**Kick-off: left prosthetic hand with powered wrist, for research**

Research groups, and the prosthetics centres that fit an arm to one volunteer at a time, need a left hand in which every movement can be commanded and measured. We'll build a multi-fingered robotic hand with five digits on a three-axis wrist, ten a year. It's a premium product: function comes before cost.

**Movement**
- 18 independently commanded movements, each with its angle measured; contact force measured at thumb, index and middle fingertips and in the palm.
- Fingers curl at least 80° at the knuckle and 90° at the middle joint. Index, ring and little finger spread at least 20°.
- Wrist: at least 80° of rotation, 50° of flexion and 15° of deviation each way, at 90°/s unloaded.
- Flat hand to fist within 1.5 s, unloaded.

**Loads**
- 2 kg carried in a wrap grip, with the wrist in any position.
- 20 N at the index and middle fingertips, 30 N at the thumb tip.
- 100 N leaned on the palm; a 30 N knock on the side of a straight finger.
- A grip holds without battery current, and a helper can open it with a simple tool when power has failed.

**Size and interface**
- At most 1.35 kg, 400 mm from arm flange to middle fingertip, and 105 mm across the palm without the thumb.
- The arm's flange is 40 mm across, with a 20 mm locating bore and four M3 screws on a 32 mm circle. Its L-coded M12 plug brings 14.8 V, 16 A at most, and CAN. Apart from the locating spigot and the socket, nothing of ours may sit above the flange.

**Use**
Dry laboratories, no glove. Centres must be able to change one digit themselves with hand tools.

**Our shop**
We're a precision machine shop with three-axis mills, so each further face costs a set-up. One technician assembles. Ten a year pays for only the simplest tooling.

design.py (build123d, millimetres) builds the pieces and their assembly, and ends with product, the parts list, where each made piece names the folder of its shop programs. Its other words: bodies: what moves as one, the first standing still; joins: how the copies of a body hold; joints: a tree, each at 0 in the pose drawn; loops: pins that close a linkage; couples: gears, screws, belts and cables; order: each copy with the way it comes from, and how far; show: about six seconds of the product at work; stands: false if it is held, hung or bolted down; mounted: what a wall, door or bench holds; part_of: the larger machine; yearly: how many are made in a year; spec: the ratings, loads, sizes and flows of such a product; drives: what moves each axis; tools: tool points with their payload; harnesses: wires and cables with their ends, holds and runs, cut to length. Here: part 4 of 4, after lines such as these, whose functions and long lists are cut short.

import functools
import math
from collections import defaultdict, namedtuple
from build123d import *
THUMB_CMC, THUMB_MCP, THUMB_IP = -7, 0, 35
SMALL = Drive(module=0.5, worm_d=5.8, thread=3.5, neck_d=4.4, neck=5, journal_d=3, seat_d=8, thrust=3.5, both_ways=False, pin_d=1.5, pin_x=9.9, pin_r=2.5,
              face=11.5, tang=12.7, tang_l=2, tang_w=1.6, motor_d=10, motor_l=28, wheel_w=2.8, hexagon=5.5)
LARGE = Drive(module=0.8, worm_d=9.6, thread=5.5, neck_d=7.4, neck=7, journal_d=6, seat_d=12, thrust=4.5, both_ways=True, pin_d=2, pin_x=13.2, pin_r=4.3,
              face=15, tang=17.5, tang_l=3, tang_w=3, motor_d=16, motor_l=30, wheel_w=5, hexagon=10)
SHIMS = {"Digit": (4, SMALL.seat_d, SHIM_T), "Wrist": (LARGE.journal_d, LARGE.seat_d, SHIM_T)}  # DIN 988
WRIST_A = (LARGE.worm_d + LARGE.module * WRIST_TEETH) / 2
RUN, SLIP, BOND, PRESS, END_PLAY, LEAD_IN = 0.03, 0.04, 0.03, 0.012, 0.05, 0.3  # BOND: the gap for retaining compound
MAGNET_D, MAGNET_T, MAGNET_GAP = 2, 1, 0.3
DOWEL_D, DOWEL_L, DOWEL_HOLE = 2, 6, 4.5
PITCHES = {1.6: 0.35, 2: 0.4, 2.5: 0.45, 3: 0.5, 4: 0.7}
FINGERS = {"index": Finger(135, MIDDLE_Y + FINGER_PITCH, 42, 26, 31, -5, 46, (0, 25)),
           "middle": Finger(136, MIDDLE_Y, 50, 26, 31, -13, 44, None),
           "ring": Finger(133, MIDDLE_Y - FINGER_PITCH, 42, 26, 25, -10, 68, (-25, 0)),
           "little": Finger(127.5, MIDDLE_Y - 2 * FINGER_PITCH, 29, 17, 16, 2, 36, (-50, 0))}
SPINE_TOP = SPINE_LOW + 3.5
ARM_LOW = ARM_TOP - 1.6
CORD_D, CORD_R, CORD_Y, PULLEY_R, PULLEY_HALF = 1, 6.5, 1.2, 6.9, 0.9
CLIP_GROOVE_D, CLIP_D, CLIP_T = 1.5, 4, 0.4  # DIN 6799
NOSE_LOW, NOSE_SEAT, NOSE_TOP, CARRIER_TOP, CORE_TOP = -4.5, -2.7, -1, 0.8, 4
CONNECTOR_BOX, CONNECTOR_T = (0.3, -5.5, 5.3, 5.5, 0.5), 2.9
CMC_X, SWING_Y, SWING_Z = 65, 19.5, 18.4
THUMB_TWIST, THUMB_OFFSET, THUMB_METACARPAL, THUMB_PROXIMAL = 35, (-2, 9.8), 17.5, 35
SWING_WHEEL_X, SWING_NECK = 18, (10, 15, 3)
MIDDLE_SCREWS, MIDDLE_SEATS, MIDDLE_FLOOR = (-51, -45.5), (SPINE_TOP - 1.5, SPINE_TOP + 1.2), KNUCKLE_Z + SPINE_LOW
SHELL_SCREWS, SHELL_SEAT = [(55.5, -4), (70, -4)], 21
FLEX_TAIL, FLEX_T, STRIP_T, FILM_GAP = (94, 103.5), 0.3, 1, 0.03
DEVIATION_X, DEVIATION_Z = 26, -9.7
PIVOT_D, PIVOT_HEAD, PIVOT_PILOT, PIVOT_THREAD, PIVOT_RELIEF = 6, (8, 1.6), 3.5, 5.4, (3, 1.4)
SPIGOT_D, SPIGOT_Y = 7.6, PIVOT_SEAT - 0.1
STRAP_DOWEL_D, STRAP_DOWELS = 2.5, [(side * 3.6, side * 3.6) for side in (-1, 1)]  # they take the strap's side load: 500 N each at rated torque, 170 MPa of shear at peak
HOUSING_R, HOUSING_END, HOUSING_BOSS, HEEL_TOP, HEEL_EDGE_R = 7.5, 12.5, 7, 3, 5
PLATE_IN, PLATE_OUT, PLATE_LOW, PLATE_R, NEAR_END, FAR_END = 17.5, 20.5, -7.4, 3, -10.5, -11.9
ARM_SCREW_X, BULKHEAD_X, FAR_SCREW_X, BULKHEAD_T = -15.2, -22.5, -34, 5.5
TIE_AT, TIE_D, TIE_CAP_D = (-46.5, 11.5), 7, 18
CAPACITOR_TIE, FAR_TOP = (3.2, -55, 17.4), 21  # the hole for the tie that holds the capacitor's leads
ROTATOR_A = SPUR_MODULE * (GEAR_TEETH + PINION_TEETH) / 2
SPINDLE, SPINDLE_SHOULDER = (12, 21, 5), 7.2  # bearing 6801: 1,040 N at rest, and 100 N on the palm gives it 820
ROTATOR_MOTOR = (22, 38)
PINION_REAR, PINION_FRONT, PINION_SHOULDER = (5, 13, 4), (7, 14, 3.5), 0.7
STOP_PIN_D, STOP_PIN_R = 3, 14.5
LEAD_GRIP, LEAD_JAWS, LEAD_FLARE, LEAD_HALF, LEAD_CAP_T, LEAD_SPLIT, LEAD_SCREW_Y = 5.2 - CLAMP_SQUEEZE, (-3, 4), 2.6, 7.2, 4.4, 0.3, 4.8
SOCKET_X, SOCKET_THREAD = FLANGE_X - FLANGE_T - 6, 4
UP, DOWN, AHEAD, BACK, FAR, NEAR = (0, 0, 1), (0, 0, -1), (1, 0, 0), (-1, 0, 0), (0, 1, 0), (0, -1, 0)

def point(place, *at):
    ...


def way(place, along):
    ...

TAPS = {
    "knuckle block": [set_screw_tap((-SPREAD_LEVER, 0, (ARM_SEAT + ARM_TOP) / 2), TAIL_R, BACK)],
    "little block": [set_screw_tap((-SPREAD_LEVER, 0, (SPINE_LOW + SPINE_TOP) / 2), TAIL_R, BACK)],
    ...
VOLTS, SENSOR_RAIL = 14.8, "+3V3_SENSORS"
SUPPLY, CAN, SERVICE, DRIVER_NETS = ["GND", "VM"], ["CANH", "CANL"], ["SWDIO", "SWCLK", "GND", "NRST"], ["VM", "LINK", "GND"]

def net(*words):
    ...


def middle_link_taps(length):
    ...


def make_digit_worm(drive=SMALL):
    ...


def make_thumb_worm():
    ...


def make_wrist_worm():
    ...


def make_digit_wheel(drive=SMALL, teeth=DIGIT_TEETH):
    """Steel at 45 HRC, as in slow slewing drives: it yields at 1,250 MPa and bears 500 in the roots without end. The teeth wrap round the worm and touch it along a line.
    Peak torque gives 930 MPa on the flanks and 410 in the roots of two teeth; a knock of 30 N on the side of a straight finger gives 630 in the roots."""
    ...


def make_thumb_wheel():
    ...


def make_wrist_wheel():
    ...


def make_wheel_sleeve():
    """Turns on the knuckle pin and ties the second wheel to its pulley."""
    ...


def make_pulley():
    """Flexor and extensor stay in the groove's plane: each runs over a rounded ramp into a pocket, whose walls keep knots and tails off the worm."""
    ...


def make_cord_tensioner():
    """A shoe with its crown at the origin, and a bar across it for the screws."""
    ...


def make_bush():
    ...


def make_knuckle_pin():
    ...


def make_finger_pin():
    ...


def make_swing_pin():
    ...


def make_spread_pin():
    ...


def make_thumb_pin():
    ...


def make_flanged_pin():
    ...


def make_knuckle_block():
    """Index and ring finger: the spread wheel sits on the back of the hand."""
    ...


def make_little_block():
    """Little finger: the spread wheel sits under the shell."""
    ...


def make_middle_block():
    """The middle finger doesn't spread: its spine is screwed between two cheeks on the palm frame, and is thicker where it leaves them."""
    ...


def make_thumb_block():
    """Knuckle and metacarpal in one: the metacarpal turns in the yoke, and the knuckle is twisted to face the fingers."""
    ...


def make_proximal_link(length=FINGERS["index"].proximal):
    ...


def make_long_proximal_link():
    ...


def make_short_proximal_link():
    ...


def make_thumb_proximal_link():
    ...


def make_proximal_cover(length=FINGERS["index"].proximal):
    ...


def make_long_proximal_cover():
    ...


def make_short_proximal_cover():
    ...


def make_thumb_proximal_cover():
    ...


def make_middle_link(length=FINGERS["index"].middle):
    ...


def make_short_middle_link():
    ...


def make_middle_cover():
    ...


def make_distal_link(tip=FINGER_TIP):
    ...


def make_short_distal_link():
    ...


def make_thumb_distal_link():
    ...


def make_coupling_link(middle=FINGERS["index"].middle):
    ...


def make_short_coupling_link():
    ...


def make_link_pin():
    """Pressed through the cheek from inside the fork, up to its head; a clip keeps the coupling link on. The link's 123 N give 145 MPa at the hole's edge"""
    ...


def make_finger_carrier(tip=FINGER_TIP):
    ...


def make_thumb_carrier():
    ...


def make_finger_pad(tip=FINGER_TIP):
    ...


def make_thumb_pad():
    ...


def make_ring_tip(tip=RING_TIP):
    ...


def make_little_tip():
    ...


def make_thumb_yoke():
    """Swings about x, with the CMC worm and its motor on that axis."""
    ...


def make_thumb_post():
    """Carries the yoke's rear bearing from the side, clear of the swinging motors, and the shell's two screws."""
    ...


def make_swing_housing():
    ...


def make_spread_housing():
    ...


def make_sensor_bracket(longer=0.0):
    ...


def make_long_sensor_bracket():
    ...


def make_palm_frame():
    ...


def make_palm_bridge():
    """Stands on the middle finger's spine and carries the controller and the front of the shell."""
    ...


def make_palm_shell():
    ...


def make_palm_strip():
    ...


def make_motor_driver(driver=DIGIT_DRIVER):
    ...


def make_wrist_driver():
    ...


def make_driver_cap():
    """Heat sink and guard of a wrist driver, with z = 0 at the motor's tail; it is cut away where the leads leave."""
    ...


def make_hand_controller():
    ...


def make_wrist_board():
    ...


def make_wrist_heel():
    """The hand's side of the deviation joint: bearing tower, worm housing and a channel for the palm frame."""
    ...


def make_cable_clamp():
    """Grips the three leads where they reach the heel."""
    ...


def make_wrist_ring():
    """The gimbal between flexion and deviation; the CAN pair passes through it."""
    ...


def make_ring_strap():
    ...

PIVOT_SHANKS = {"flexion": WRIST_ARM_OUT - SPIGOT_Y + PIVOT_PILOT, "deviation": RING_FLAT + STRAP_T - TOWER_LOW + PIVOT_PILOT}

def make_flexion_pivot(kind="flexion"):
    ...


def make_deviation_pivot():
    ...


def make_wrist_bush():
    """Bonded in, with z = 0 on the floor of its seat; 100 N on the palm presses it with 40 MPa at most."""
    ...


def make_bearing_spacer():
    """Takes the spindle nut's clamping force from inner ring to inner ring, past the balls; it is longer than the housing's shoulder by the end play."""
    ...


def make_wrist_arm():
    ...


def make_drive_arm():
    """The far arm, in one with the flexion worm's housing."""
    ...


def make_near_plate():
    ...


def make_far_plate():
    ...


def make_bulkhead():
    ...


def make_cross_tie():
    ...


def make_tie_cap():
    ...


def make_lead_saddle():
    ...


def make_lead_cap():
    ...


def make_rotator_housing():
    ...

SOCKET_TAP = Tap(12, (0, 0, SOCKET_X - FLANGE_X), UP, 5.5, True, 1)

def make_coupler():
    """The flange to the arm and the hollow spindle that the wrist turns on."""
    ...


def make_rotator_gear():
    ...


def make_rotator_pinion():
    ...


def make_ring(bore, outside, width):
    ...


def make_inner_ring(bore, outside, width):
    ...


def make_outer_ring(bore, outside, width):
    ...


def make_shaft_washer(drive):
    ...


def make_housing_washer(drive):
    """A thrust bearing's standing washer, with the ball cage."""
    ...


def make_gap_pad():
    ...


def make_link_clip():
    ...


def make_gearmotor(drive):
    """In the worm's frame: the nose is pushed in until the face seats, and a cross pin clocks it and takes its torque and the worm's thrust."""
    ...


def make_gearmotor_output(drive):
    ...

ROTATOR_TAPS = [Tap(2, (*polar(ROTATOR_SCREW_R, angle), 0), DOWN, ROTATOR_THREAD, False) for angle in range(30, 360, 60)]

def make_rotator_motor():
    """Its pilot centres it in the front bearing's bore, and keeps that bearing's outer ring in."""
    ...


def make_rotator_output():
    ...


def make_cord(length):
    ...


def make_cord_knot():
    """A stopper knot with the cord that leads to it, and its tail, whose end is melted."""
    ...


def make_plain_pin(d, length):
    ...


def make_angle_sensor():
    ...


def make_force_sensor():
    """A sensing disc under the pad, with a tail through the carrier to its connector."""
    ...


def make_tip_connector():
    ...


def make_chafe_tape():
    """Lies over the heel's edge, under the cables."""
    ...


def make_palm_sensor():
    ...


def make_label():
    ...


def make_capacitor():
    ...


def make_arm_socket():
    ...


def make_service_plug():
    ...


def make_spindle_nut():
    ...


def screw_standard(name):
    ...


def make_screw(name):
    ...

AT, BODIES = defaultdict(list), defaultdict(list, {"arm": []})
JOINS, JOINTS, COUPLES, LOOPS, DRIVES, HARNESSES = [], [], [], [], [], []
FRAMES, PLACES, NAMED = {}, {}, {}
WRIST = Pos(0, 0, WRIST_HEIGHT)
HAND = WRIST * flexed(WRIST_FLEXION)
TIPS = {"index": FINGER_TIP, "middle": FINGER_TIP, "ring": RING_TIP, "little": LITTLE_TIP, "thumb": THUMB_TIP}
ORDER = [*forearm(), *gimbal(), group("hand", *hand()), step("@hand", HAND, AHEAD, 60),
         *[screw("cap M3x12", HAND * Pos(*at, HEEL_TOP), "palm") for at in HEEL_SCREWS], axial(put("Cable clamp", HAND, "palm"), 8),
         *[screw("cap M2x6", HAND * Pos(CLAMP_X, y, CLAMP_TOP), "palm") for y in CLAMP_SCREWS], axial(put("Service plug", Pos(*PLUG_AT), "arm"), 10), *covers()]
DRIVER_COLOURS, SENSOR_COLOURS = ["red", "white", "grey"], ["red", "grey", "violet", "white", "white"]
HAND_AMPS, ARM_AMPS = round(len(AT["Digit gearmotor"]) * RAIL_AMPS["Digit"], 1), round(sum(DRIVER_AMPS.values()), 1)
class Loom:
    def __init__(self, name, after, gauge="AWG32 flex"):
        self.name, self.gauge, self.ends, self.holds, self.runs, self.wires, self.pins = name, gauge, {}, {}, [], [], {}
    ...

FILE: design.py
def digit_sensors(loom, name, length, second):
    """From a hold on the knuckle block along the digit's side to its tip."""
    knuckle, proximal = FRAMES[name + " knuckle"], FRAMES[name + " proximal"]
    loom.sensor("first", name + " MCP", knuckle, BACK)
    loom.sensor("second", f"{name} {second}", proximal, BACK)
    loom.hold("link", NAMED[name + " proximal"], proximal, (max(13, 0.36 * length), -10.1, -2.5 if name == "thumb" else 2))
    loom.run("block", "first", knuckle, *[(-9.5, -8.5, 0.8), (-6.5, -10.4, 0.5)] * (name == "ring"), dressed=True)
    loom.run("block", "link", knuckle, (-6, -10.6, 4), (0, -10.6, 5.5))
    loom.run("link", "second")
    if name + " touch" not in NAMED:
        return loom.chain("first", "second")
    distal, tip, last = FRAMES[name + " distal"], TIPS[name], "link"
    loom.leads("touch", NAMED[name + " touch"], [SENSOR_RAIL, net(name, "touch", "SENSE")], (CONNECTOR_BOX[2], 3 if name == "thumb" else -2, NOSE_TOP - 2), AHEAD, FAR, 1)
    loom.hold("nose", NAMED[name + " distal"], distal, (tip.start + 6, -8.5, -3))
    if name != "thumb":
        loom.hold(last := "middle", NAMED[name + " middle"], FRAMES[name + " middle"], (13, -7.7, 1))
        loom.run("link", "middle", proximal, (length - 8, -9, 3.5), (length - 2, -9, 4.5))
    loom.run(last, "nose", distal, (0, -9, -5.5 if name == "thumb" else -1))
    loom.run("nose", "touch", distal, *([(28, -10.5, -3), (36, -7, -4), (38.5, 2, -4), (35, 6, -3)] if name == "thumb" else [(22, -9, -6), (31, -7.5, -7), (33, -4, -4.5)]))
    return loom.chain("first", "second", "touch")


def finger_loom(name, f):
    """Both drivers and all sensors of a finger end in one plug."""
    knuckle, block, side = FRAMES[name + " knuckle"], NAMED[name + " block"], -1 if name == "ring" else 1
    loom, top = Loom(name, NAMED[name + " last"]), (SPINE_TOP if f.spread else MIDDLE_SEATS[1]) + 1.4
    loom.plug(name, after="Hand controller-1")
    loom.hold("block", block, knuckle, *((-10.5, -3.5, 1.1), NEAR) if name == "ring" else [(-13.5, -8.6, 1)])
    loom.hold("spine", block, knuckle, (-30, side * 7.2, -2.8), BACK)
    loom.run("plug", "block", HAND, *{"little": [(120, -28, 11), (124, -36, 13), (119, -47, 10), (110, -47, 5), (109.5, -41, 4)], "ring": [(114, -12, 10.5), (119, -7, 9)]}.get(name, [(113, f.y - 4, 10.5)]))
    loom.run("block", "spine", knuckle, *[(-9.3, -5, 0.8), (-9.3, 5, 0.8)] * (side > 0), (-11.8, side * 8.8, 0.7), (-14.5, side * 9.2, -2.4), (-21, side * 9.2, -3), dressed=True)
    for key, joint, y in (("mcp", name + " MCP", -1), ("cord", name + " cord wheel", 1)):
        loom.driver(key, joint)
        over = [(-35.5, -6.5 * y, top - 1), (-38, -3 * y, top), (-39.5, 3 * y, top), (-40.5, 6.5 * y, top - 1.5)]
        loom.run("spine", key, knuckle, *([(-39, y * 8.5, -2.8)] if y == side else over), (-43, y * 8.5, -2.3), (-45, y * 7, -3.6), dressed=True)
    digit_sensors(loom, name, f.proximal, "PIP")


def thumb_looms():
    knuckle, block = FRAMES["thumb knuckle"], NAMED["thumb block"]
    loom = Loom("thumb", "Hand controller-1")
    loom.plug("thumb")
    loom.hold("post", "Thumb post-1", HAND, (55, 6, SHELL_SEAT + 1.5))
    loom.hold("back", block, knuckle, (-8, 5, ARM_LOW - 1.5), FAR)
    loom.hold("motors", NAMED["thumb MCP motor"], knuckle, (-30, 0, -13.6))
    loom.hold("block", block, knuckle, (-9, -11.1, -6), UP)
    loom.run("plug", "post", HAND, (91, 9, 19), (85, 5, 20), (72, 4.5, 21))
    loom.run("post", "back", HAND, (44, 7.5, 25), (37, 15, 33), (37, 27, 42), (41, 36, 40))
    loom.run("back", "motors", knuckle, (-12, -2, -18), (-22, -1, -15))
    for key, joint, side in (("mcp", "thumb MCP", -1), ("cord", "thumb cord wheel", 1)):
        loom.driver(key, joint)
        loom.run("motors", key, knuckle, (-41, side * 1.2, -16), (-45, side * 3.2, -15))
    loom.run("back", "block", knuckle, (-8, -6, -17.3), (-9, -11, -13))
    digit_sensors(loom, "thumb", THUMB_PROXIMAL, "IP")

    loom = axis_loom("thumb CMC", DOWN)
    loom.hold("post", "Thumb post-1", HAND, (55, 1.5, SHELL_SEAT + 1.1))
    loom.hold("motor", NAMED["thumb CMC motor"], HAND, (38, SWING_Y, SWING_Z + 6.1), FAR)
    loom.run("plug", "post", HAND, (91, -2, 18.5), (84, 0, 20), (70, 1.5, 21))
    loom.run("post", "motor", HAND, (46, 0, 20), (38, 3, 19), (38, 12, 24))
    loom.run("motor", "driver", HAND, (37, 25.3, 19), (33, 23, 13), (24, 19.5, 10), (20.3, 19.5, 12))
    loom.hold("yoke", "Thumb yoke-1", HAND, (CMC_X, SWING_Y + 5.8, SWING_Z), UP)
    loom.run("motor", "yoke", HAND, (41, 25, 22), (46, 24.5, 13.5), (50, 22, 9), (58, 22, 9), (63.5, 24.5, 12.5), dressed=True)
    loom.run("yoke", "sensor")

    loom = axis_loom("thumb swing", NEAR)
    loom.hold("motor", NAMED["thumb swing motor"], HAND, (84, -14, 14.1), BACK)
    loom.run("plug", "motor", HAND, (92, -19, 18), (89, -15, 16))
    loom.run("motor", "driver", HAND, (79, -17, 14), (79, -24, 14.5), (82, -26.5, 13))
    loom.run("motor", "sensor", HAND, (79, -10, 14), (82, 0, 14.5), (88, 10, 16))


def axis_loom(joint, sensor_out):
    loom = Loom(joint, "Hand controller-1")
    loom.plug(joint)
    loom.driver("driver", joint)
    loom.sensor("sensor", joint, HAND, sensor_out)
    loom.chain("sensor")
    return loom


def palm_looms():
    loom = axis_loom("little spread", AHEAD)
    loom.hold("motor", NAMED["little spread motor"], HAND, (71.4, -14, 10.2), FAR)
    loom.run("plug", "motor", HAND, (91, -31.5, 17.5), (82, -30, 17.5), (73, -24, 13))
    loom.run("motor", "driver", HAND, (74, 9, 9.5), (75.3, 14.3, 7))
    loom.run("plug", "sensor", HAND, (91, -34.5, 17.5), (88, -33, 14))

    loom = Loom("spread", "Hand controller-1")
    loom.plug("spread")
    loom.hold("edge", "Palm frame-1", HAND, (80, 39.2, -6), DOWN)
    loom.hold("back", NAMED["index spread motor"], HAND, (70, 23.6, -22.8), NEAR)
    loom.hold("between", NAMED["index spread motor"], HAND, (56, 17.4, -16.4), BACK)
    loom.run("plug", "edge", HAND, (90, 35, 19), (83, 38, 14), (80, 39.5, 4))
    loom.run("edge", "back", HAND, (77, 39, -17), (71, 32, -22.5))
    loom.run("back", "between", HAND, (67, 16.8, -21), (62, 16.3, -17.5))
    for name, spots in (("index", [(46, 16.8, -16.4), (42, 22.8, -16.4)]), ("ring", [(48, 10, -19), (44, 3.2, -22.3), (41.3, -1.3, -20)])):
        loom.driver(name, name + " spread")
        loom.sensor(name + "_angle", name + " spread", HAND, BACK)
        loom.run("between", name, HAND, *spots)
    loom.run("edge", "index_angle", HAND, (78, 38, -15), (78, 35, -22))
    loom.run("back", "ring_angle", HAND, (70, 0, -22.6), (74, -8, -23.4))
    loom.chain("index_angle", "ring_angle")

    loom = Loom("palm sensor", "@shell")
    loom.plug("palm")
    loom.leads("tail", "Palm sensor-1", loom.pins["plug"], (100.3, -40, 4.1 + FLEX_T), UP, AHEAD, 1, "solder")
    loom.run("plug", "tail", HAND, (104, -5, 18.5), (106, -13, 16.5), (99, -20, 15), (105.5, -29, 14.5), (101, -38, 12))
    loom.connect("plug", "tail", SENSOR_COLOURS)

    loom = Loom("service lead", "Service plug-1")
    loom.end("board", SERVICE, board="Hand controller-1", ref="J21")
    loom.leads("loose", "Service plug-1", SERVICE, (3, 3.2, 3), FAR, AHEAD, 1)
    loom.hold("heel", "Wrist heel-1", HAND, (24, -WRIST_A, DEVIATION_Z - HOUSING_R - 0.8), FAR)
    loom.run("board", "heel", HAND, (97, -7, 17), (88, -8.5, 17), (60, -17, 12), (42, -24, 5), (38, -27, -7), (26, -22.5, -16))
    loom.run("heel", "loose", Pos(), (27, -6, 30), (27, 6, 20), (17, 13, 14), (2, 16, 8), (-9, 13, 4))
    loom.connect("board", "loose", ["yellow", "red", "brown", "yellow"])


def wrist_looms():
    loom = Loom("arm", "Lead cap-1", "AWG18 silicone")
    loom.plug("arm", after="Wrist board-1", fitted_in_place=True)
    loom.plug("arm CAN", "data", after="Wrist board-1", fitted_in_place=True)
    loom.leads("socket", "Arm socket-1", ["VIN", "CANH", "GND", "CANL"], (0, 0, SOCKET_THREAD), UP, AHEAD, 1.7)
    loom.holds["jaws"] = {"by": "Lead cap-1", "at": point(WRIST, TIE_AT[0] + (sum(LEAD_JAWS) + LEAD_FLARE) / 2, 0, 0), "along": AHEAD}
    loom.run("socket", "jaws", WRIST, (-90, 0, 0), (-60, 0, 0), cover="grey braid")
    loom.run("jaws", "plug", WRIST, (-39, 1, -0.5), (-35, 6, -1), (-40, 11, -1), (-50, 11, 0), (-55, 10, 7), (-55, 9, 18), (-61, 8.4, 22))
    loom.run("jaws", "data", WRIST, (-39, 2, 2.5), (-39, 7, 4), (-46, 8.6, 5), (-51.6, 7, 9), (-52, 5.5, 18.5), cover="twisted")
    loom.connect("socket", "plug", ["black", "red"], amps=ARM_AMPS)
    loom.gauge = "AWG28 silicone"
    loom.connect("socket", "data", ["white", "grey"])

    loom = Loom("capacitor", "Capacitor-1", "AWG24 silicone")
    loom.plug("capacitor")
    loom.leads("can", "Capacitor-1", loom.pins["plug"], (0, 0, 0), DOWN, FAR, 5, "solder")
    loom.tie("plate", "Far plate-1", WRIST, (CAPACITOR_TIE[1], PLATE_IN + 1.2, FAR_TOP + 1.8), BACK)
    loom.run("plug", "plate", WRIST, (-36, 15, 22.5), (-44, 18.6, 23), cover="white sleeve")
    loom.run("plate", "can", WRIST, (-61, 20, 23), (-63, 24, 21.5))
    loom.connect("plug", "can", ["black", "red"], amps=1)

    # The hand's two leads are soldered into its controller on the bench; each has its own plug at the wrist, so the hand comes off with them.
    loom = Loom("bus", "@hand", "AWG20 silicone")
    loom.plug("hand")
    loom.end("board", SUPPLY, board="Hand controller-1", ref="J20")
    loom.tie("can", NAMED["wrist rotation motor"], WRIST, (-46, -ROTATOR_MOTOR[0] / 2 - 1.9, -ROTATOR_A))
    loom.clamp("side", "supply")
    loom.run("plug", "can", WRIST, (-62, -9, 22), (-56.5, -9.5, 16), (-56, -12, -4), (-54.5, -13, -16))
    loom.run("can", "side", WRIST, (-37, -17, -22), (-27, -27, -30), (-10, -32, -24), (5, -29, -12), (18, -26, -11), (30, -25, -8))
    loom.run("side", "board", HAND, (46, -26, -3), (52, -22, 7), (60, -19, 13), (72, -15, 17), (88, -15, 19))
    loom.wires += [[name, f"plug.{pin}", f"board.{pin}", f"{loom.gauge} white", HAND_AMPS] for pin, name in enumerate(("GND", "HAND_VM>VM"), 1)]

    loom = Loom("hand CAN", "@hand", "AWG28 silicone")
    loom.plug("hand CAN")
    loom.end("board", CAN, board="Hand controller-1", ref="J22")
    loom.hold("notch", "Bulkhead-1", WRIST, (BULKHEAD_X, 0, -1.9))
    loom.clamp("heel", "data")
    loom.run("plug", "notch", WRIST, (-52, -5.5, 18), (-51.6, -8, 9), (-45, -9, 4), (-34, -3, 0), cover="twisted")
    loom.run("notch", "heel", HAND, (-10, 0, -3), (2, -4, 2), (14, -11, 7), (26, -13, 7))
    loom.run("heel", "board", HAND, (55, -11, 11), (72, -10.5, 17), (88, -10.5, 19), cover="twisted")
    loom.connect("plug", "board", ["white"] * 2)

    motor, sensor = wrist_axis_looms("wrist rotation", "Wrist board-1", WRIST, UP)
    motor.run("plug", "driver", WRIST, (-53, -14.5, 18), (-52, -15, 6), (-42, -14, -7), (-29, -13, -19), (-19, -11, -25), (-14.5, -5, -25.5))
    sensor.run("plug", "sensor", WRIST, (-102.6, 0, 28.5))

    motor, sensor = wrist_axis_looms("wrist flexion", "@wrist arm", WRIST, UP)
    motor.run("plug", "driver", WRIST, (-54, 13.5, 17), (-56, 14.5, -6), (-54, 20, -10.5))
    sensor.hold("plate", "Near plate-1", WRIST, (-20, -19, 8.2))
    sensor.run("plug", "plate", WRIST, (-26.5, -16, 20), (-26, -19, 14))
    sensor.run("plate", "sensor", WRIST, (-13, -23, 9.5), (-9, -25, 8))

    motor, sensor = wrist_axis_looms("wrist deviation", "@hand", HAND, FAR)
    motor.clamp("heel", "motor")
    motor.run("plug", "heel", HAND, (-14, -14, 19), (-2, -21, 12), (14, -21, 4), (28, -19, -0.5))
    motor.run("heel", "driver", HAND, (46, -19.5, -1), (55, -24.3, -6), (62, -25.2, -10.5), (73, -24, -14.6), (77.8, -20.5, -15.7), dressed=True)
    sensor.hold("heel", "Wrist heel-1", HAND, (24, 13.6, 0))
    sensor.run("plug", "heel", HAND, (-12, 11, 23), (2, 13, 23), (13, 14, 12))
    sensor.run("heel", "sensor", HAND, (30, 16, -1), (28, 18, -5))


def wrist_axis_looms(joint, after, place, sensor_out):
    motor, sensor = Loom(joint + " motor", after, "AWG26 silicone"), Loom(joint + " sensor", after, "AWG30 silicone")
    motor.plug(joint + " motor")
    motor.driver("driver", joint)
    sensor.plug(joint + " sensor")
    sensor.sensor("sensor", joint, place, sensor_out)
    sensor.connect("plug", "sensor", ["white"] * 3)
    return motor, sensor


for finger in FINGERS.items():
    finger_loom(*finger)
thumb_looms()
palm_looms()
wrist_looms()

# ---- Materials and bought parts
ALLOY, SHEET = ("aluminium 7075-T6", "aluminium"), ("stainless steel 304", "stainless steel")
STEEL, TINNED_STEEL, HARDENED = ("alloy steel 42CrMo4", "steel"), ("alloy steel 42CrMo4", "tin"), ("stainless steel 420", "stainless steel")
STAINLESS, SPRING = ("stainless steel 303", "stainless steel"), ("stainless spring steel 301", "stainless steel")
BRONZE, PLAIN_BRONZE = ("phosphor bronze", "tin"), ("phosphor bronze", "bronze")
BLUE, CREAM, PALE, BLACK = ("resin", "#2f3a72 paint"), ("resin", "#dedbc6 plastic"), ("resin", "#d2d3cd plastic"), ("resin", "black plastic")
NYLON = ("PA12", "white plastic")
TAN, WHITE_RUBBER, BOARD = ("rubber NR", "#c9ae84 rubber"), ("rubber NBR", "#f0f0f2 rubber"), ("FR4", "green plastic")
MADE = {
    ALLOY: ["Coupler", "Rotator housing", "Near plate", "Far plate", "Cross tie", "Tie cap", "Bulkhead", "Wrist arm", "Drive arm", "Wrist ring", "Ring strap",
        "Wrist heel", "Cable clamp", "Palm frame", "Palm bridge", "Spread housing", "Knuckle block", "Middle block", "Little block", "Thumb block", "Pulley",
        "Proximal link", "Long proximal link", "Short proximal link", "Thumb proximal link", "Middle link", "Short middle link", "Distal link", "Short distal link",
        "Thumb distal link", "Thumb yoke", "Thumb post", "Swing housing", "Driver cap"],
    STEEL: ["Rotator gear", "Rotator pinion"],
    TINNED_STEEL: ["Wrist wheel", "Digit wheel", "Thumb wheel"],
    BOARD: ["Wrist board", "Hand controller", "Motor driver", "Wrist driver"],
    STAINLESS: ["Flexion pivot", "Deviation pivot", "Bearing spacer", "Cord tensioner"],
    HARDENED: ["Wrist worm", "Spread pin", "Flanged pin", "Digit worm", "Thumb worm", "Knuckle pin", "Finger pin", "Thumb pin", "Swing pin", "Link pin"],
    BRONZE: ["Bush", "Wrist bush"],
    BLUE: ["Palm shell"],
    WHITE_RUBBER: ["Palm strip"],
    SHEET: ["Sensor bracket", "Long sensor bracket"],
    PLAIN_BRONZE: ["Wheel sleeve"],
    CREAM: ["Proximal cover", "Long proximal cover", "Short proximal cover", "Middle cover", "Finger carrier", "Thumb carrier", "Ring tip"],
    PALE: ["Thumb proximal cover"],
    SPRING: ["Coupling link", "Short coupling link"],
    TAN: ["Finger pad", "Thumb pad"],
    BLACK: ["Little tip"],
    NYLON: ["Lead saddle", "Lead cap"],
}
BEARINGS = {"Swing": ("ball bearing 10x15x3, open", SWING_NECK), "Spindle": ("BEARING 6801", SPINDLE), "Pinion rear": ("BEARING 695", PINION_REAR), "Pinion front": ("ball bearing 687, 7x14x3.5, open", PINION_FRONT)}
# At peak torque a digit worm thrusts with 350 N and a wrist worm with 610; 30 N on the side of a straight finger gives 545, and 100 N on the palm 940.
THRUST_BEARINGS = {"Digit": "thrust ball bearing F3-8M 3x8x3.5, 590 N at rest", "Wrist": "thrust ball bearing F6-12M 6x12x4.5, 1,590 N at rest"}
MAGNETS = {"Magnet": (0, MAGNET_D, MAGNET_T), "Wrist magnet": (SPIGOT_D + SLIP, 12, 2), "Rotator magnet": (14.5, 20, 1.5)}
CORDS = {"Proximal": FINGERS["index"].proximal, "Long proximal": FINGERS["middle"].proximal, "Short proximal": FINGERS["little"].proximal, "Thumb proximal": THUMB_PROXIMAL}
# Motor makers build such hands' gearmotors to order: a short slotted motor with three Hall sensors, and planetary stages without output shaft or ball bearings.
# Digit: 18 mm of motor (4 ohm, 1.7 mN m rated) and three stages in 10. Wrist: 16 mm of outer-rotor motor (0.9 ohm, 6.7 mN m) and three stages in 14
GEARMOTORS = {"Digit": ("brushless motor 10 mm with Hall sensors, 14.8 V 6.5 W, with 64:1 gearhead", "steel", 12.1, 0.4),
              "Wrist": ("brushless motor 16 mm with Hall sensors, 14.8 V 22 W, with 64:1 gearhead", "blackened steel", 33.8, 1.2),
              "Rotator": ("brushless motor 22 mm with Hall sensors, 14.8 V 20 W, with 157:1 gearhead and roller clutch", "steel", 72, 3)}
BOUGHT = {
    **{f"{size} gearmotor": {"bought": name, "finish": finish, "grams": grams} for size, (name, finish, grams, _) in GEARMOTORS.items()},
    **{f"{size} gearmotor output": {"bought": name, "finish": "steel", "grams": grams} for size, (name, _, _, grams) in GEARMOTORS.items()},
    **{f"{size} bearing {ring} ring": {"bought": name, "finish": "steel", "material": "bearing steel 100Cr6"} for size, (name, _) in BEARINGS.items() for ring in ("inner", "outer")},
    **{f"{size} thrust bearing {washer} washer": {"bought": name, "finish": "steel", "material": "bearing steel 100Cr6"} for size, name in THRUST_BEARINGS.items() for washer in ("shaft", "housing")},
    **{f"{size} cord": {"bought": f"braided UHMWPE cord 1 mm, 1.9 kN, heat-set, two lengths of {length + math.pi * CORD_R + 20:.0f} mm", "finish": "#d5dc8c plastic", "grams": 0.1} for size, length in CORDS.items()},
    **{name: {"bought": f"diametric NdFeB magnet {size[1]} x {size[2]}", "finish": "nickel", "material": "steel"} for name, size in MAGNETS.items()},
    **{name: {"bought": screw_standard(name[6:])} for name in AT if name.startswith("Screw ")},
    **{name: {"bought": "spring pin ISO 8752 " + name.split()[-1], "finish": "blackened steel", "material": "spring steel"} for name in AT if name.startswith("Spring pin ")},
    "Dowel": {"bought": f"ISO2338 {DOWEL_D}x{DOWEL_L}"},
    "Strap dowel": {"bought": f"ISO2338 {STRAP_DOWEL_D}x{DOWEL_L}"},
    "Link clip": {"bought": f"DIN6799 {CLIP_GROOVE_D}"},
    **{f"{size} shim": {"bought": "shim ring {} x {} x {}, DIN 988, thickness chosen at assembly".format(*sizes), "finish": "steel", "material": "steel"} for size, sizes in SHIMS.items()},
    "Gap pad": {"bought": "self-adhesive thermal gap pad 7 x 5 x 0.5, 6 W/mK", "finish": "grey rubber", "material": "silicone", "grams": 0.05},
    "Stop pin": {"bought": f"ISO2338 {STOP_PIN_D}x{DOWEL_L}"},
    "Cord knot": {"bought": "braided UHMWPE cord 1 mm, its end in a stopper knot", "finish": "#d5dc8c plastic", "grams": 0.01},
    "Angle sensor": {"bought": "Hall angle sensor, potted in a non-magnetic stainless cup, 3.3 V, analogue output", "finish": "stainless steel", "grams": 0.1},
    "Force sensor": {"bought": "force-sensing resistor 5 mm, 0.2 to 50 N", "finish": "#e8e8e8 plastic", "grams": 0.05},
    "Tip connector": {"bought": "2-pole connector for a film tail, with leads", "finish": "white plastic", "grams": 0.15},
    "Chafe tape": {"bought": "polyimide tape 11 mm", "finish": "#8a4a14 plastic", "grams": 0.02, "flexible": True},
    "Palm sensor": {"bought": "force-sensing strip on polyimide film, 4 cells, with tail", "finish": "#b86a14 plastic", "grams": 0.7, "flexible": True},
    "Label": {"bought": "self-adhesive polyester label 15 x 33", "finish": "#eef2f0 plastic", "grams": 0.1, "flexible": True},
    "Capacitor": {"bought": "electrolytic capacitor 1000 uF 25 V, 10 x 22", "finish": "#1256a8 plastic", "grams": 2.5},
    "Arm socket": {"bought": "circular connector M12 power, L-coded, 4 pins, panel socket, 63 V 16 A", "finish": "nickel", "grams": 10,
                   "threads": [{"male": True, "d": SOCKET_TAP.d, "pitch": SOCKET_TAP.pitch, "from": [0, 0, 0], "to": [0, 0, SOCKET_THREAD]}]},
    "Service plug": {"bought": "4-pole plug with its programming adapter, white nylon", "finish": "white plastic", "grams": 0.6},
    "Spindle nut": {"bought": "ISO4035 M10x0.75"},
}
BOUGHT["Screw cap M2x5"]["finish"] = BOUGHT["Screw cap M3x10"]["finish"] = "blackened steel"
BOUGHT["Rotator gearmotor"]["threads"] = [{"male": False, "d": tap.d, "pitch": PITCHES[tap.d], "from": tap.at, "to": (*tap.at[:2], -tap.length)} for tap in ROTATOR_TAPS]


def taps_of(name):
    name = name.lower()
    if name.endswith("middle link"):
        return middle_link_taps(FINGERS["little" if name.startswith("short") else "index"].middle)
    return TAPS.get("proximal link" if name.endswith("proximal link") else name, []) + [SOCKET_TAP] * (name == "coupler")


def threads_of(name):
    if name.endswith("pivot"):
        shank = PIVOT_SHANKS[name.split()[0].lower()]
        return [{"male": True, "d": 4, "pitch": PITCHES[4], "from": [0, 0, shank + PIVOT_RELIEF[1]], "to": [0, 0, shank + PIVOT_THREAD]}]
    return [{"male": False, "d": tap.d, "pitch": tap.pitch or PITCHES[tap.d], "from": tap.at, "to": tuple(Vector(tap.at) + Vector(tap.way) * tap.length)} for tap in taps_of(name)]


def posture(mcp, pip, thumb_joints, spread=0.0, wrist=(0, 0, 0)):
    move = dict(zip(("wrist rotation", "wrist flexion", "wrist deviation"), wrist))
    for name, f in FINGERS.items():
        move.update({name + " MCP": mcp - f.mcp, name + " cord wheel": pip - f.pip})
        if f.spread:
            move[name + " spread"] = spread * sum(f.spread)
    for name, angle, drawn in zip(("swing", "CMC", "MCP", "cord wheel"), thumb_joints, (0, THUMB_CMC, THUMB_MCP, THUMB_IP)):
        move["thumb " + name] = angle - drawn
    return move


def copies(name, piece):
    return [place * piece for place in AT[name]]


if __name__ == "__main__":
    assembly = Compound(children=[
        *copies("Coupler", make_coupler()),  # Coupler
        *copies("Rotator housing", make_rotator_housing()),  # Rotator housing
        *copies("Rotator gear", make_rotator_gear()),  # Rotator gear
        *copies("Rotator pinion", make_rotator_pinion()),  # Rotator pinion
        *copies("Near plate", make_near_plate()),  # Near plate
        *copies("Far plate", make_far_plate()),  # Far plate
        *copies("Cross tie", make_cross_tie()),  # Cross tie
        *copies("Tie cap", make_tie_cap()),  # Tie cap
        *copies("Lead saddle", make_lead_saddle()),  # Lead saddle
        *copies("Lead cap", make_lead_cap()),  # Lead cap
        *copies("Bulkhead", make_bulkhead()),  # Bulkhead
        *copies("Wrist board", make_wrist_board()),  # Wrist board
        *copies("Wrist arm", make_wrist_arm()),  # Wrist arm
        *copies("Drive arm", make_drive_arm()),  # Drive arm
        *copies("Wrist ring", make_wrist_ring()),  # Wrist ring
        *copies("Ring strap", make_ring_strap()),  # Ring strap
        *copies("Flexion pivot", make_flexion_pivot()),  # Flexion pivot
        *copies("Deviation pivot", make_deviation_pivot()),  # Deviation pivot
        *copies("Bearing spacer", make_bearing_spacer()),  # Bearing spacer
        *copies("Wrist bush", make_wrist_bush()),  # Wrist bush
        *copies("Wrist heel", make_wrist_heel()),  # Wrist heel
        *copies("Cable clamp", make_cable_clamp()),  # Cable clamp
        *copies("Wrist worm", make_wrist_worm()),  # Wrist worm
        *copies("Wrist wheel", make_wrist_wheel()),  # Wrist wheel
        *copies("Palm frame", make_palm_frame()),  # Palm frame
        *copies("Palm bridge", make_palm_bridge()),  # Palm bridge
        *copies("Palm shell", make_palm_shell()),  # Palm shell
        *copies("Palm strip", make_palm_strip()),  # Palm strip
        *copies("Hand controller", make_hand_controller()),  # Hand controller
        *copies("Motor driver", make_motor_driver()),  # Motor driver
        *copies("Wrist driver", make_wrist_driver()),  # Wrist driver
        *copies("Driver cap", make_driver_cap()),  # Driver cap
        *copies("Spread housing", make_spread_housing()),  # Spread housing
        *copies("Sensor bracket", make_sensor_bracket()),  # Sensor bracket
        *copies("Long sensor bracket", make_long_sensor_bracket()),  # Long sensor bracket
        *copies("Spread pin", make_spread_pin()),  # Spread pin
        *copies("Flanged pin", make_flanged_pin()),  # Flanged pin
        *copies("Knuckle block", make_knuckle_block()),  # Knuckle block
        *copies("Middle block", make_middle_block()),  # Middle block
        *copies("Little block", make_little_block()),  # Little block
        *copies("Thumb block", make_thumb_block()),  # Thumb block
        *copies("Digit worm", make_digit_worm()),  # Digit worm
        *copies("Thumb worm", make_thumb_worm()),  # Thumb worm
        *copies("Digit wheel", make_digit_wheel()),  # Digit wheel
        *copies("Thumb wheel", make_thumb_wheel()),  # Thumb wheel
        *copies("Wheel sleeve", make_wheel_sleeve()),  # Wheel sleeve
        *copies("Pulley", make_pulley()),  # Pulley
        *copies("Cord tensioner", make_cord_tensioner()),  # Cord tensioner
        *copies("Bush", make_bush()),  # Bush
        *copies("Knuckle pin", make_knuckle_pin()),  # Knuckle pin
        *copies("Finger pin", make_finger_pin()),  # Finger pin
        *copies("Proximal link", make_proximal_link()),  # Proximal link
        *copies("Long proximal link", make_long_proximal_link()),  # Long proximal link
        *copies("Short proximal link", make_short_proximal_link()),  # Short proximal link
        *copies("Thumb proximal link", make_thumb_proximal_link()),  # Thumb proximal link
        *copies("Proximal cover", make_proximal_cover()),  # Proximal cover
        *copies("Long proximal cover", make_long_proximal_cover()),  # Long proximal cover
        *copies("Short proximal cover", make_short_proximal_cover()),  # Short proximal cover
        *copies("Thumb proximal cover", make_thumb_proximal_cover()),  # Thumb proximal cover
        *copies("Middle link", make_middle_link()),  # Middle link
        *copies("Short middle link", make_short_middle_link()),  # Short middle link
        *copies("Middle cover", make_middle_cover()),  # Middle cover
        *copies("Distal link", make_distal_link()),  # Distal link
        *copies("Short distal link", make_short_distal_link()),  # Short distal link
        *copies("Thumb distal link", make_thumb_distal_link()),  # Thumb distal link
        *copies("Coupling link", make_coupling_link()),  # Coupling link
        *copies("Short coupling link", make_short_coupling_link()),  # Short coupling link
        *copies("Link pin", make_link_pin()),  # Link pin
        *copies("Finger carrier", make_finger_carrier()),  # Finger carrier
        *copies("Thumb carrier", make_thumb_carrier()),  # Thumb carrier
        *copies("Finger pad", make_finger_pad()),  # Finger pad
        *copies("Thumb pad", make_thumb_pad()),  # Thumb pad
        *copies("Ring tip", make_ring_tip()),  # Ring tip
        *copies("Little tip", make_little_tip()),  # Little tip
        *copies("Thumb yoke", make_thumb_yoke()),  # Thumb yoke
        *copies("Thumb post", make_thumb_post()),  # Thumb post
        *copies("Swing housing", make_swing_housing()),  # Swing housing
        *copies("Thumb pin", make_thumb_pin()),  # Thumb pin
        *copies("Swing pin", make_swing_pin()),  # Swing pin
        *copies("Middle pad", make_finger_pad()),  # Middle pad
        *copies("Digit gearmotor", make_gearmotor(SMALL)),  # Digit gearmotor
        *copies("Digit gearmotor output", make_gearmotor_output(SMALL)),  # Digit gearmotor output
        *copies("Wrist gearmotor", make_gearmotor(LARGE)),  # Wrist gearmotor
        *copies("Wrist gearmotor output", make_gearmotor_output(LARGE)),  # Wrist gearmotor output
        *copies("Rotator gearmotor", make_rotator_motor()),  # Rotator gearmotor
        *copies("Rotator gearmotor output", make_rotator_output()),  # Rotator gearmotor output
        *copies("Digit thrust bearing shaft washer", make_shaft_washer(SMALL)),  # Digit thrust bearing shaft washer
        *copies("Digit thrust bearing housing washer", make_housing_washer(SMALL)),  # Digit thrust bearing housing washer
        *copies("Wrist thrust bearing shaft washer", make_shaft_washer(LARGE)),  # Wrist thrust bearing shaft washer
        *copies("Wrist thrust bearing housing washer", make_housing_washer(LARGE)),  # Wrist thrust bearing housing washer
        *copies("Digit shim", make_ring(*SHIMS["Digit"])),  # Digit shim
        *copies("Wrist shim", make_ring(*SHIMS["Wrist"])),  # Wrist shim
        *copies("Swing bearing inner ring", make_inner_ring(*BEARINGS["Swing"][1])),  # Swing bearing inner ring
        *copies("Swing bearing outer ring", make_outer_ring(*BEARINGS["Swing"][1])),  # Swing bearing outer ring
        *copies("Spindle bearing inner ring", make_inner_ring(*BEARINGS["Spindle"][1])),  # Spindle bearing inner ring
        *copies("Spindle bearing outer ring", make_outer_ring(*BEARINGS["Spindle"][1])),  # Spindle bearing outer ring

        *copies("Pinion rear bearing inner ring", make_inner_ring(*PINION_REAR)),  # Pinion rear bearing inner ring
        *copies("Pinion rear bearing outer ring", make_outer_ring(*PINION_REAR)),  # Pinion rear bearing outer ring
        *copies("Pinion front bearing inner ring", make_inner_ring(*PINION_FRONT)),  # Pinion front bearing inner ring
        *copies("Pinion front bearing outer ring", make_outer_ring(*PINION_FRONT)),  # Pinion front bearing outer ring
        *copies("Proximal cord", make_cord(CORDS["Proximal"])),  # Proximal cord
        *copies("Long proximal cord", make_cord(CORDS["Long proximal"])),  # Long proximal cord
        *copies("Short proximal cord", make_cord(CORDS["Short proximal"])),  # Short proximal cord
        *copies("Thumb proximal cord", make_cord(CORDS["Thumb proximal"])),  # Thumb proximal cord
        *copies("Cord knot", make_cord_knot()),  # Cord knot
        *copies("Dowel", make_plain_pin(DOWEL_D, DOWEL_L)),  # Dowel
        *copies("Strap dowel", make_plain_pin(STRAP_DOWEL_D, DOWEL_L)),  # Strap dowel
        *copies("Link clip", make_link_clip()),  # Link clip
        *copies("Gap pad", make_gap_pad()),  # Gap pad
        *copies("Stop pin", make_plain_pin(STOP_PIN_D, DOWEL_L)),  # Stop pin
        *copies("Spring pin 1.5x8", make_plain_pin(1.5, 8)),  # Spring pin 1.5x8
        *copies("Spring pin 1.5x10", make_plain_pin(1.5, 10)),  # Spring pin 1.5x10
        *copies("Spring pin 2x12", make_plain_pin(2, 12)),  # Spring pin 2x12
        *copies("Angle sensor", make_angle_sensor()),  # Angle sensor
        *copies("Force sensor", make_force_sensor()),  # Force sensor
        *copies("Tip connector", make_tip_connector()),  # Tip connector
        *copies("Chafe tape", make_chafe_tape()),  # Chafe tape
        *copies("Palm sensor", make_palm_sensor()),  # Palm sensor
        *copies("Label", make_label()),  # Label
        *copies("Capacitor", make_capacitor()),  # Capacitor
        *copies("Arm socket", make_arm_socket()),  # Arm socket
        *copies("Spindle nut", make_spindle_nut()),  # Spindle nut
        *copies("Service plug", make_service_plug()),  # Service plug
        *copies("Magnet", make_ring(*MAGNETS["Magnet"])),  # Magnet
        *copies("Wrist magnet", make_ring(*MAGNETS["Wrist magnet"])),  # Wrist magnet
        *copies("Rotator magnet", make_ring(*MAGNETS["Rotator magnet"])),  # Rotator magnet
        *copies("Screw button M2.5x6", make_screw("button M2.5x6")),  # Screw button M2.5x6
        *copies("Screw button M2.5x8", make_screw("button M2.5x8")),  # Screw button M2.5x8
        *copies("Screw button M3x20", make_screw("button M3x20")),  # Screw button M3x20
        *copies("Screw button M3x6", make_screw("button M3x6")),  # Screw button M3x6
        *copies("Screw button M4x10", make_screw("button M4x10")),  # Screw button M4x10
        *copies("Screw cap M1.6x10", make_screw("cap M1.6x10")),  # Screw cap M1.6x10
        *copies("Screw cap M2.5x12", make_screw("cap M2.5x12")),  # Screw cap M2.5x12
        *copies("Screw cap M2.5x8", make_screw("cap M2.5x8")),  # Screw cap M2.5x8
        *copies("Screw cap M2x16", make_screw("cap M2x16")),  # Screw cap M2x16
        *copies("Screw cap M2x20", make_screw("cap M2x20")),  # Screw cap M2x20
        *copies("Screw cap M2x5", make_screw("cap M2x5")),  # Screw cap M2x5
        *copies("Screw cap M2x6", make_screw("cap M2x6")),  # Screw cap M2x6
        *copies("Screw cap M3x10", make_screw("cap M3x10")),  # Screw cap M3x10
        *copies("Screw cap M3x12", make_screw("cap M3x12")),  # Screw cap M3x12
        *copies("Screw set M1.6x3", make_screw("set M1.6x3")),  # Screw set M1.6x3
        *copies("Screw set M1.6x4", make_screw("set M1.6x4")),  # Screw set M1.6x4
        *copies("Screw tapping 1.6x4", make_screw("tapping 1.6x4")),  # Screw tapping 1.6x4
        *copies("Screw tapping 1.6x5", make_screw("tapping 1.6x5")),  # Screw tapping 1.6x5
    ])

product = {
    "name": "Prosthetic research hand with a powered wrist",
    "yearly": 10,
    "pieces": {**{name: {"folder": name.lower().replace(" ", "_"), "material": material, "finish": finish, **({"threads": threads_of(name)} if threads_of(name) else {})}
                  for (material, finish), names in MADE.items() for name in names},
               "Middle pad": {"folder": "finger_pad", "material": TAN[0], "finish": "#cfae98 rubber"}, **BOUGHT},
    "bodies": BODIES,
    "joins": JOINS,
    "joints": JOINTS,
    "couples": COUPLES,
    "loops": LOOPS,
    "drives": DRIVES,
    "tools": [{"on": "Palm frame-1", "at": point(HAND, 105, 5, 40), "payload_kg": 2}],
    "harnesses": HARNESSES,
    "order": ORDER,
    "show": [{"move": posture(0, 5, (-55, 5, 0, 5), 0.4, (0, 20, 0)), "seconds": 1.2},
             {"move": posture(68, 85, (10, -22, 80, 50), 0, (0, 20, 0)), "seconds": 1.2},
             {"move": posture(68, 85, (10, -22, 80, 50), 0, (70, 40, 12)), "seconds": 1.2},
             {"move": posture(45, 45, (8, -5, 35, 20), 0, (-30, 25, -12)), "seconds": 1.4},
             {"move": {drive["joint"]: 0 for drive in DRIVES}, "seconds": 1.2}],
    "stands": False,
    "mounted": ["Coupler-1"],
    "part_of": "prosthetic arm",
    "spec": {"grams": 1200, "volts": VOLTS, "watts": round(VOLTS * ARM_AMPS), "mates": [["Coupler-1", "PCD 32"]],  # the mass is an estimate: 700 g of hand and 500 g of wrist
             "loads": [*[{"on": NAMED[name + " distal"], "newtons": newtons, "way": way(FRAMES[name + " distal"], DOWN), "at": point(FRAMES[name + " distal"], TIPS[name].nose - 1, 0, NOSE_TOP)}
                         for name, newtons in (("thumb", 30), ("index", 20), ("middle", 20))],
                       {"on": "Palm shell-1", "newtons": 100, "way": way(HAND, DOWN), "at": point(HAND, 102, 10, 22)}]},
}
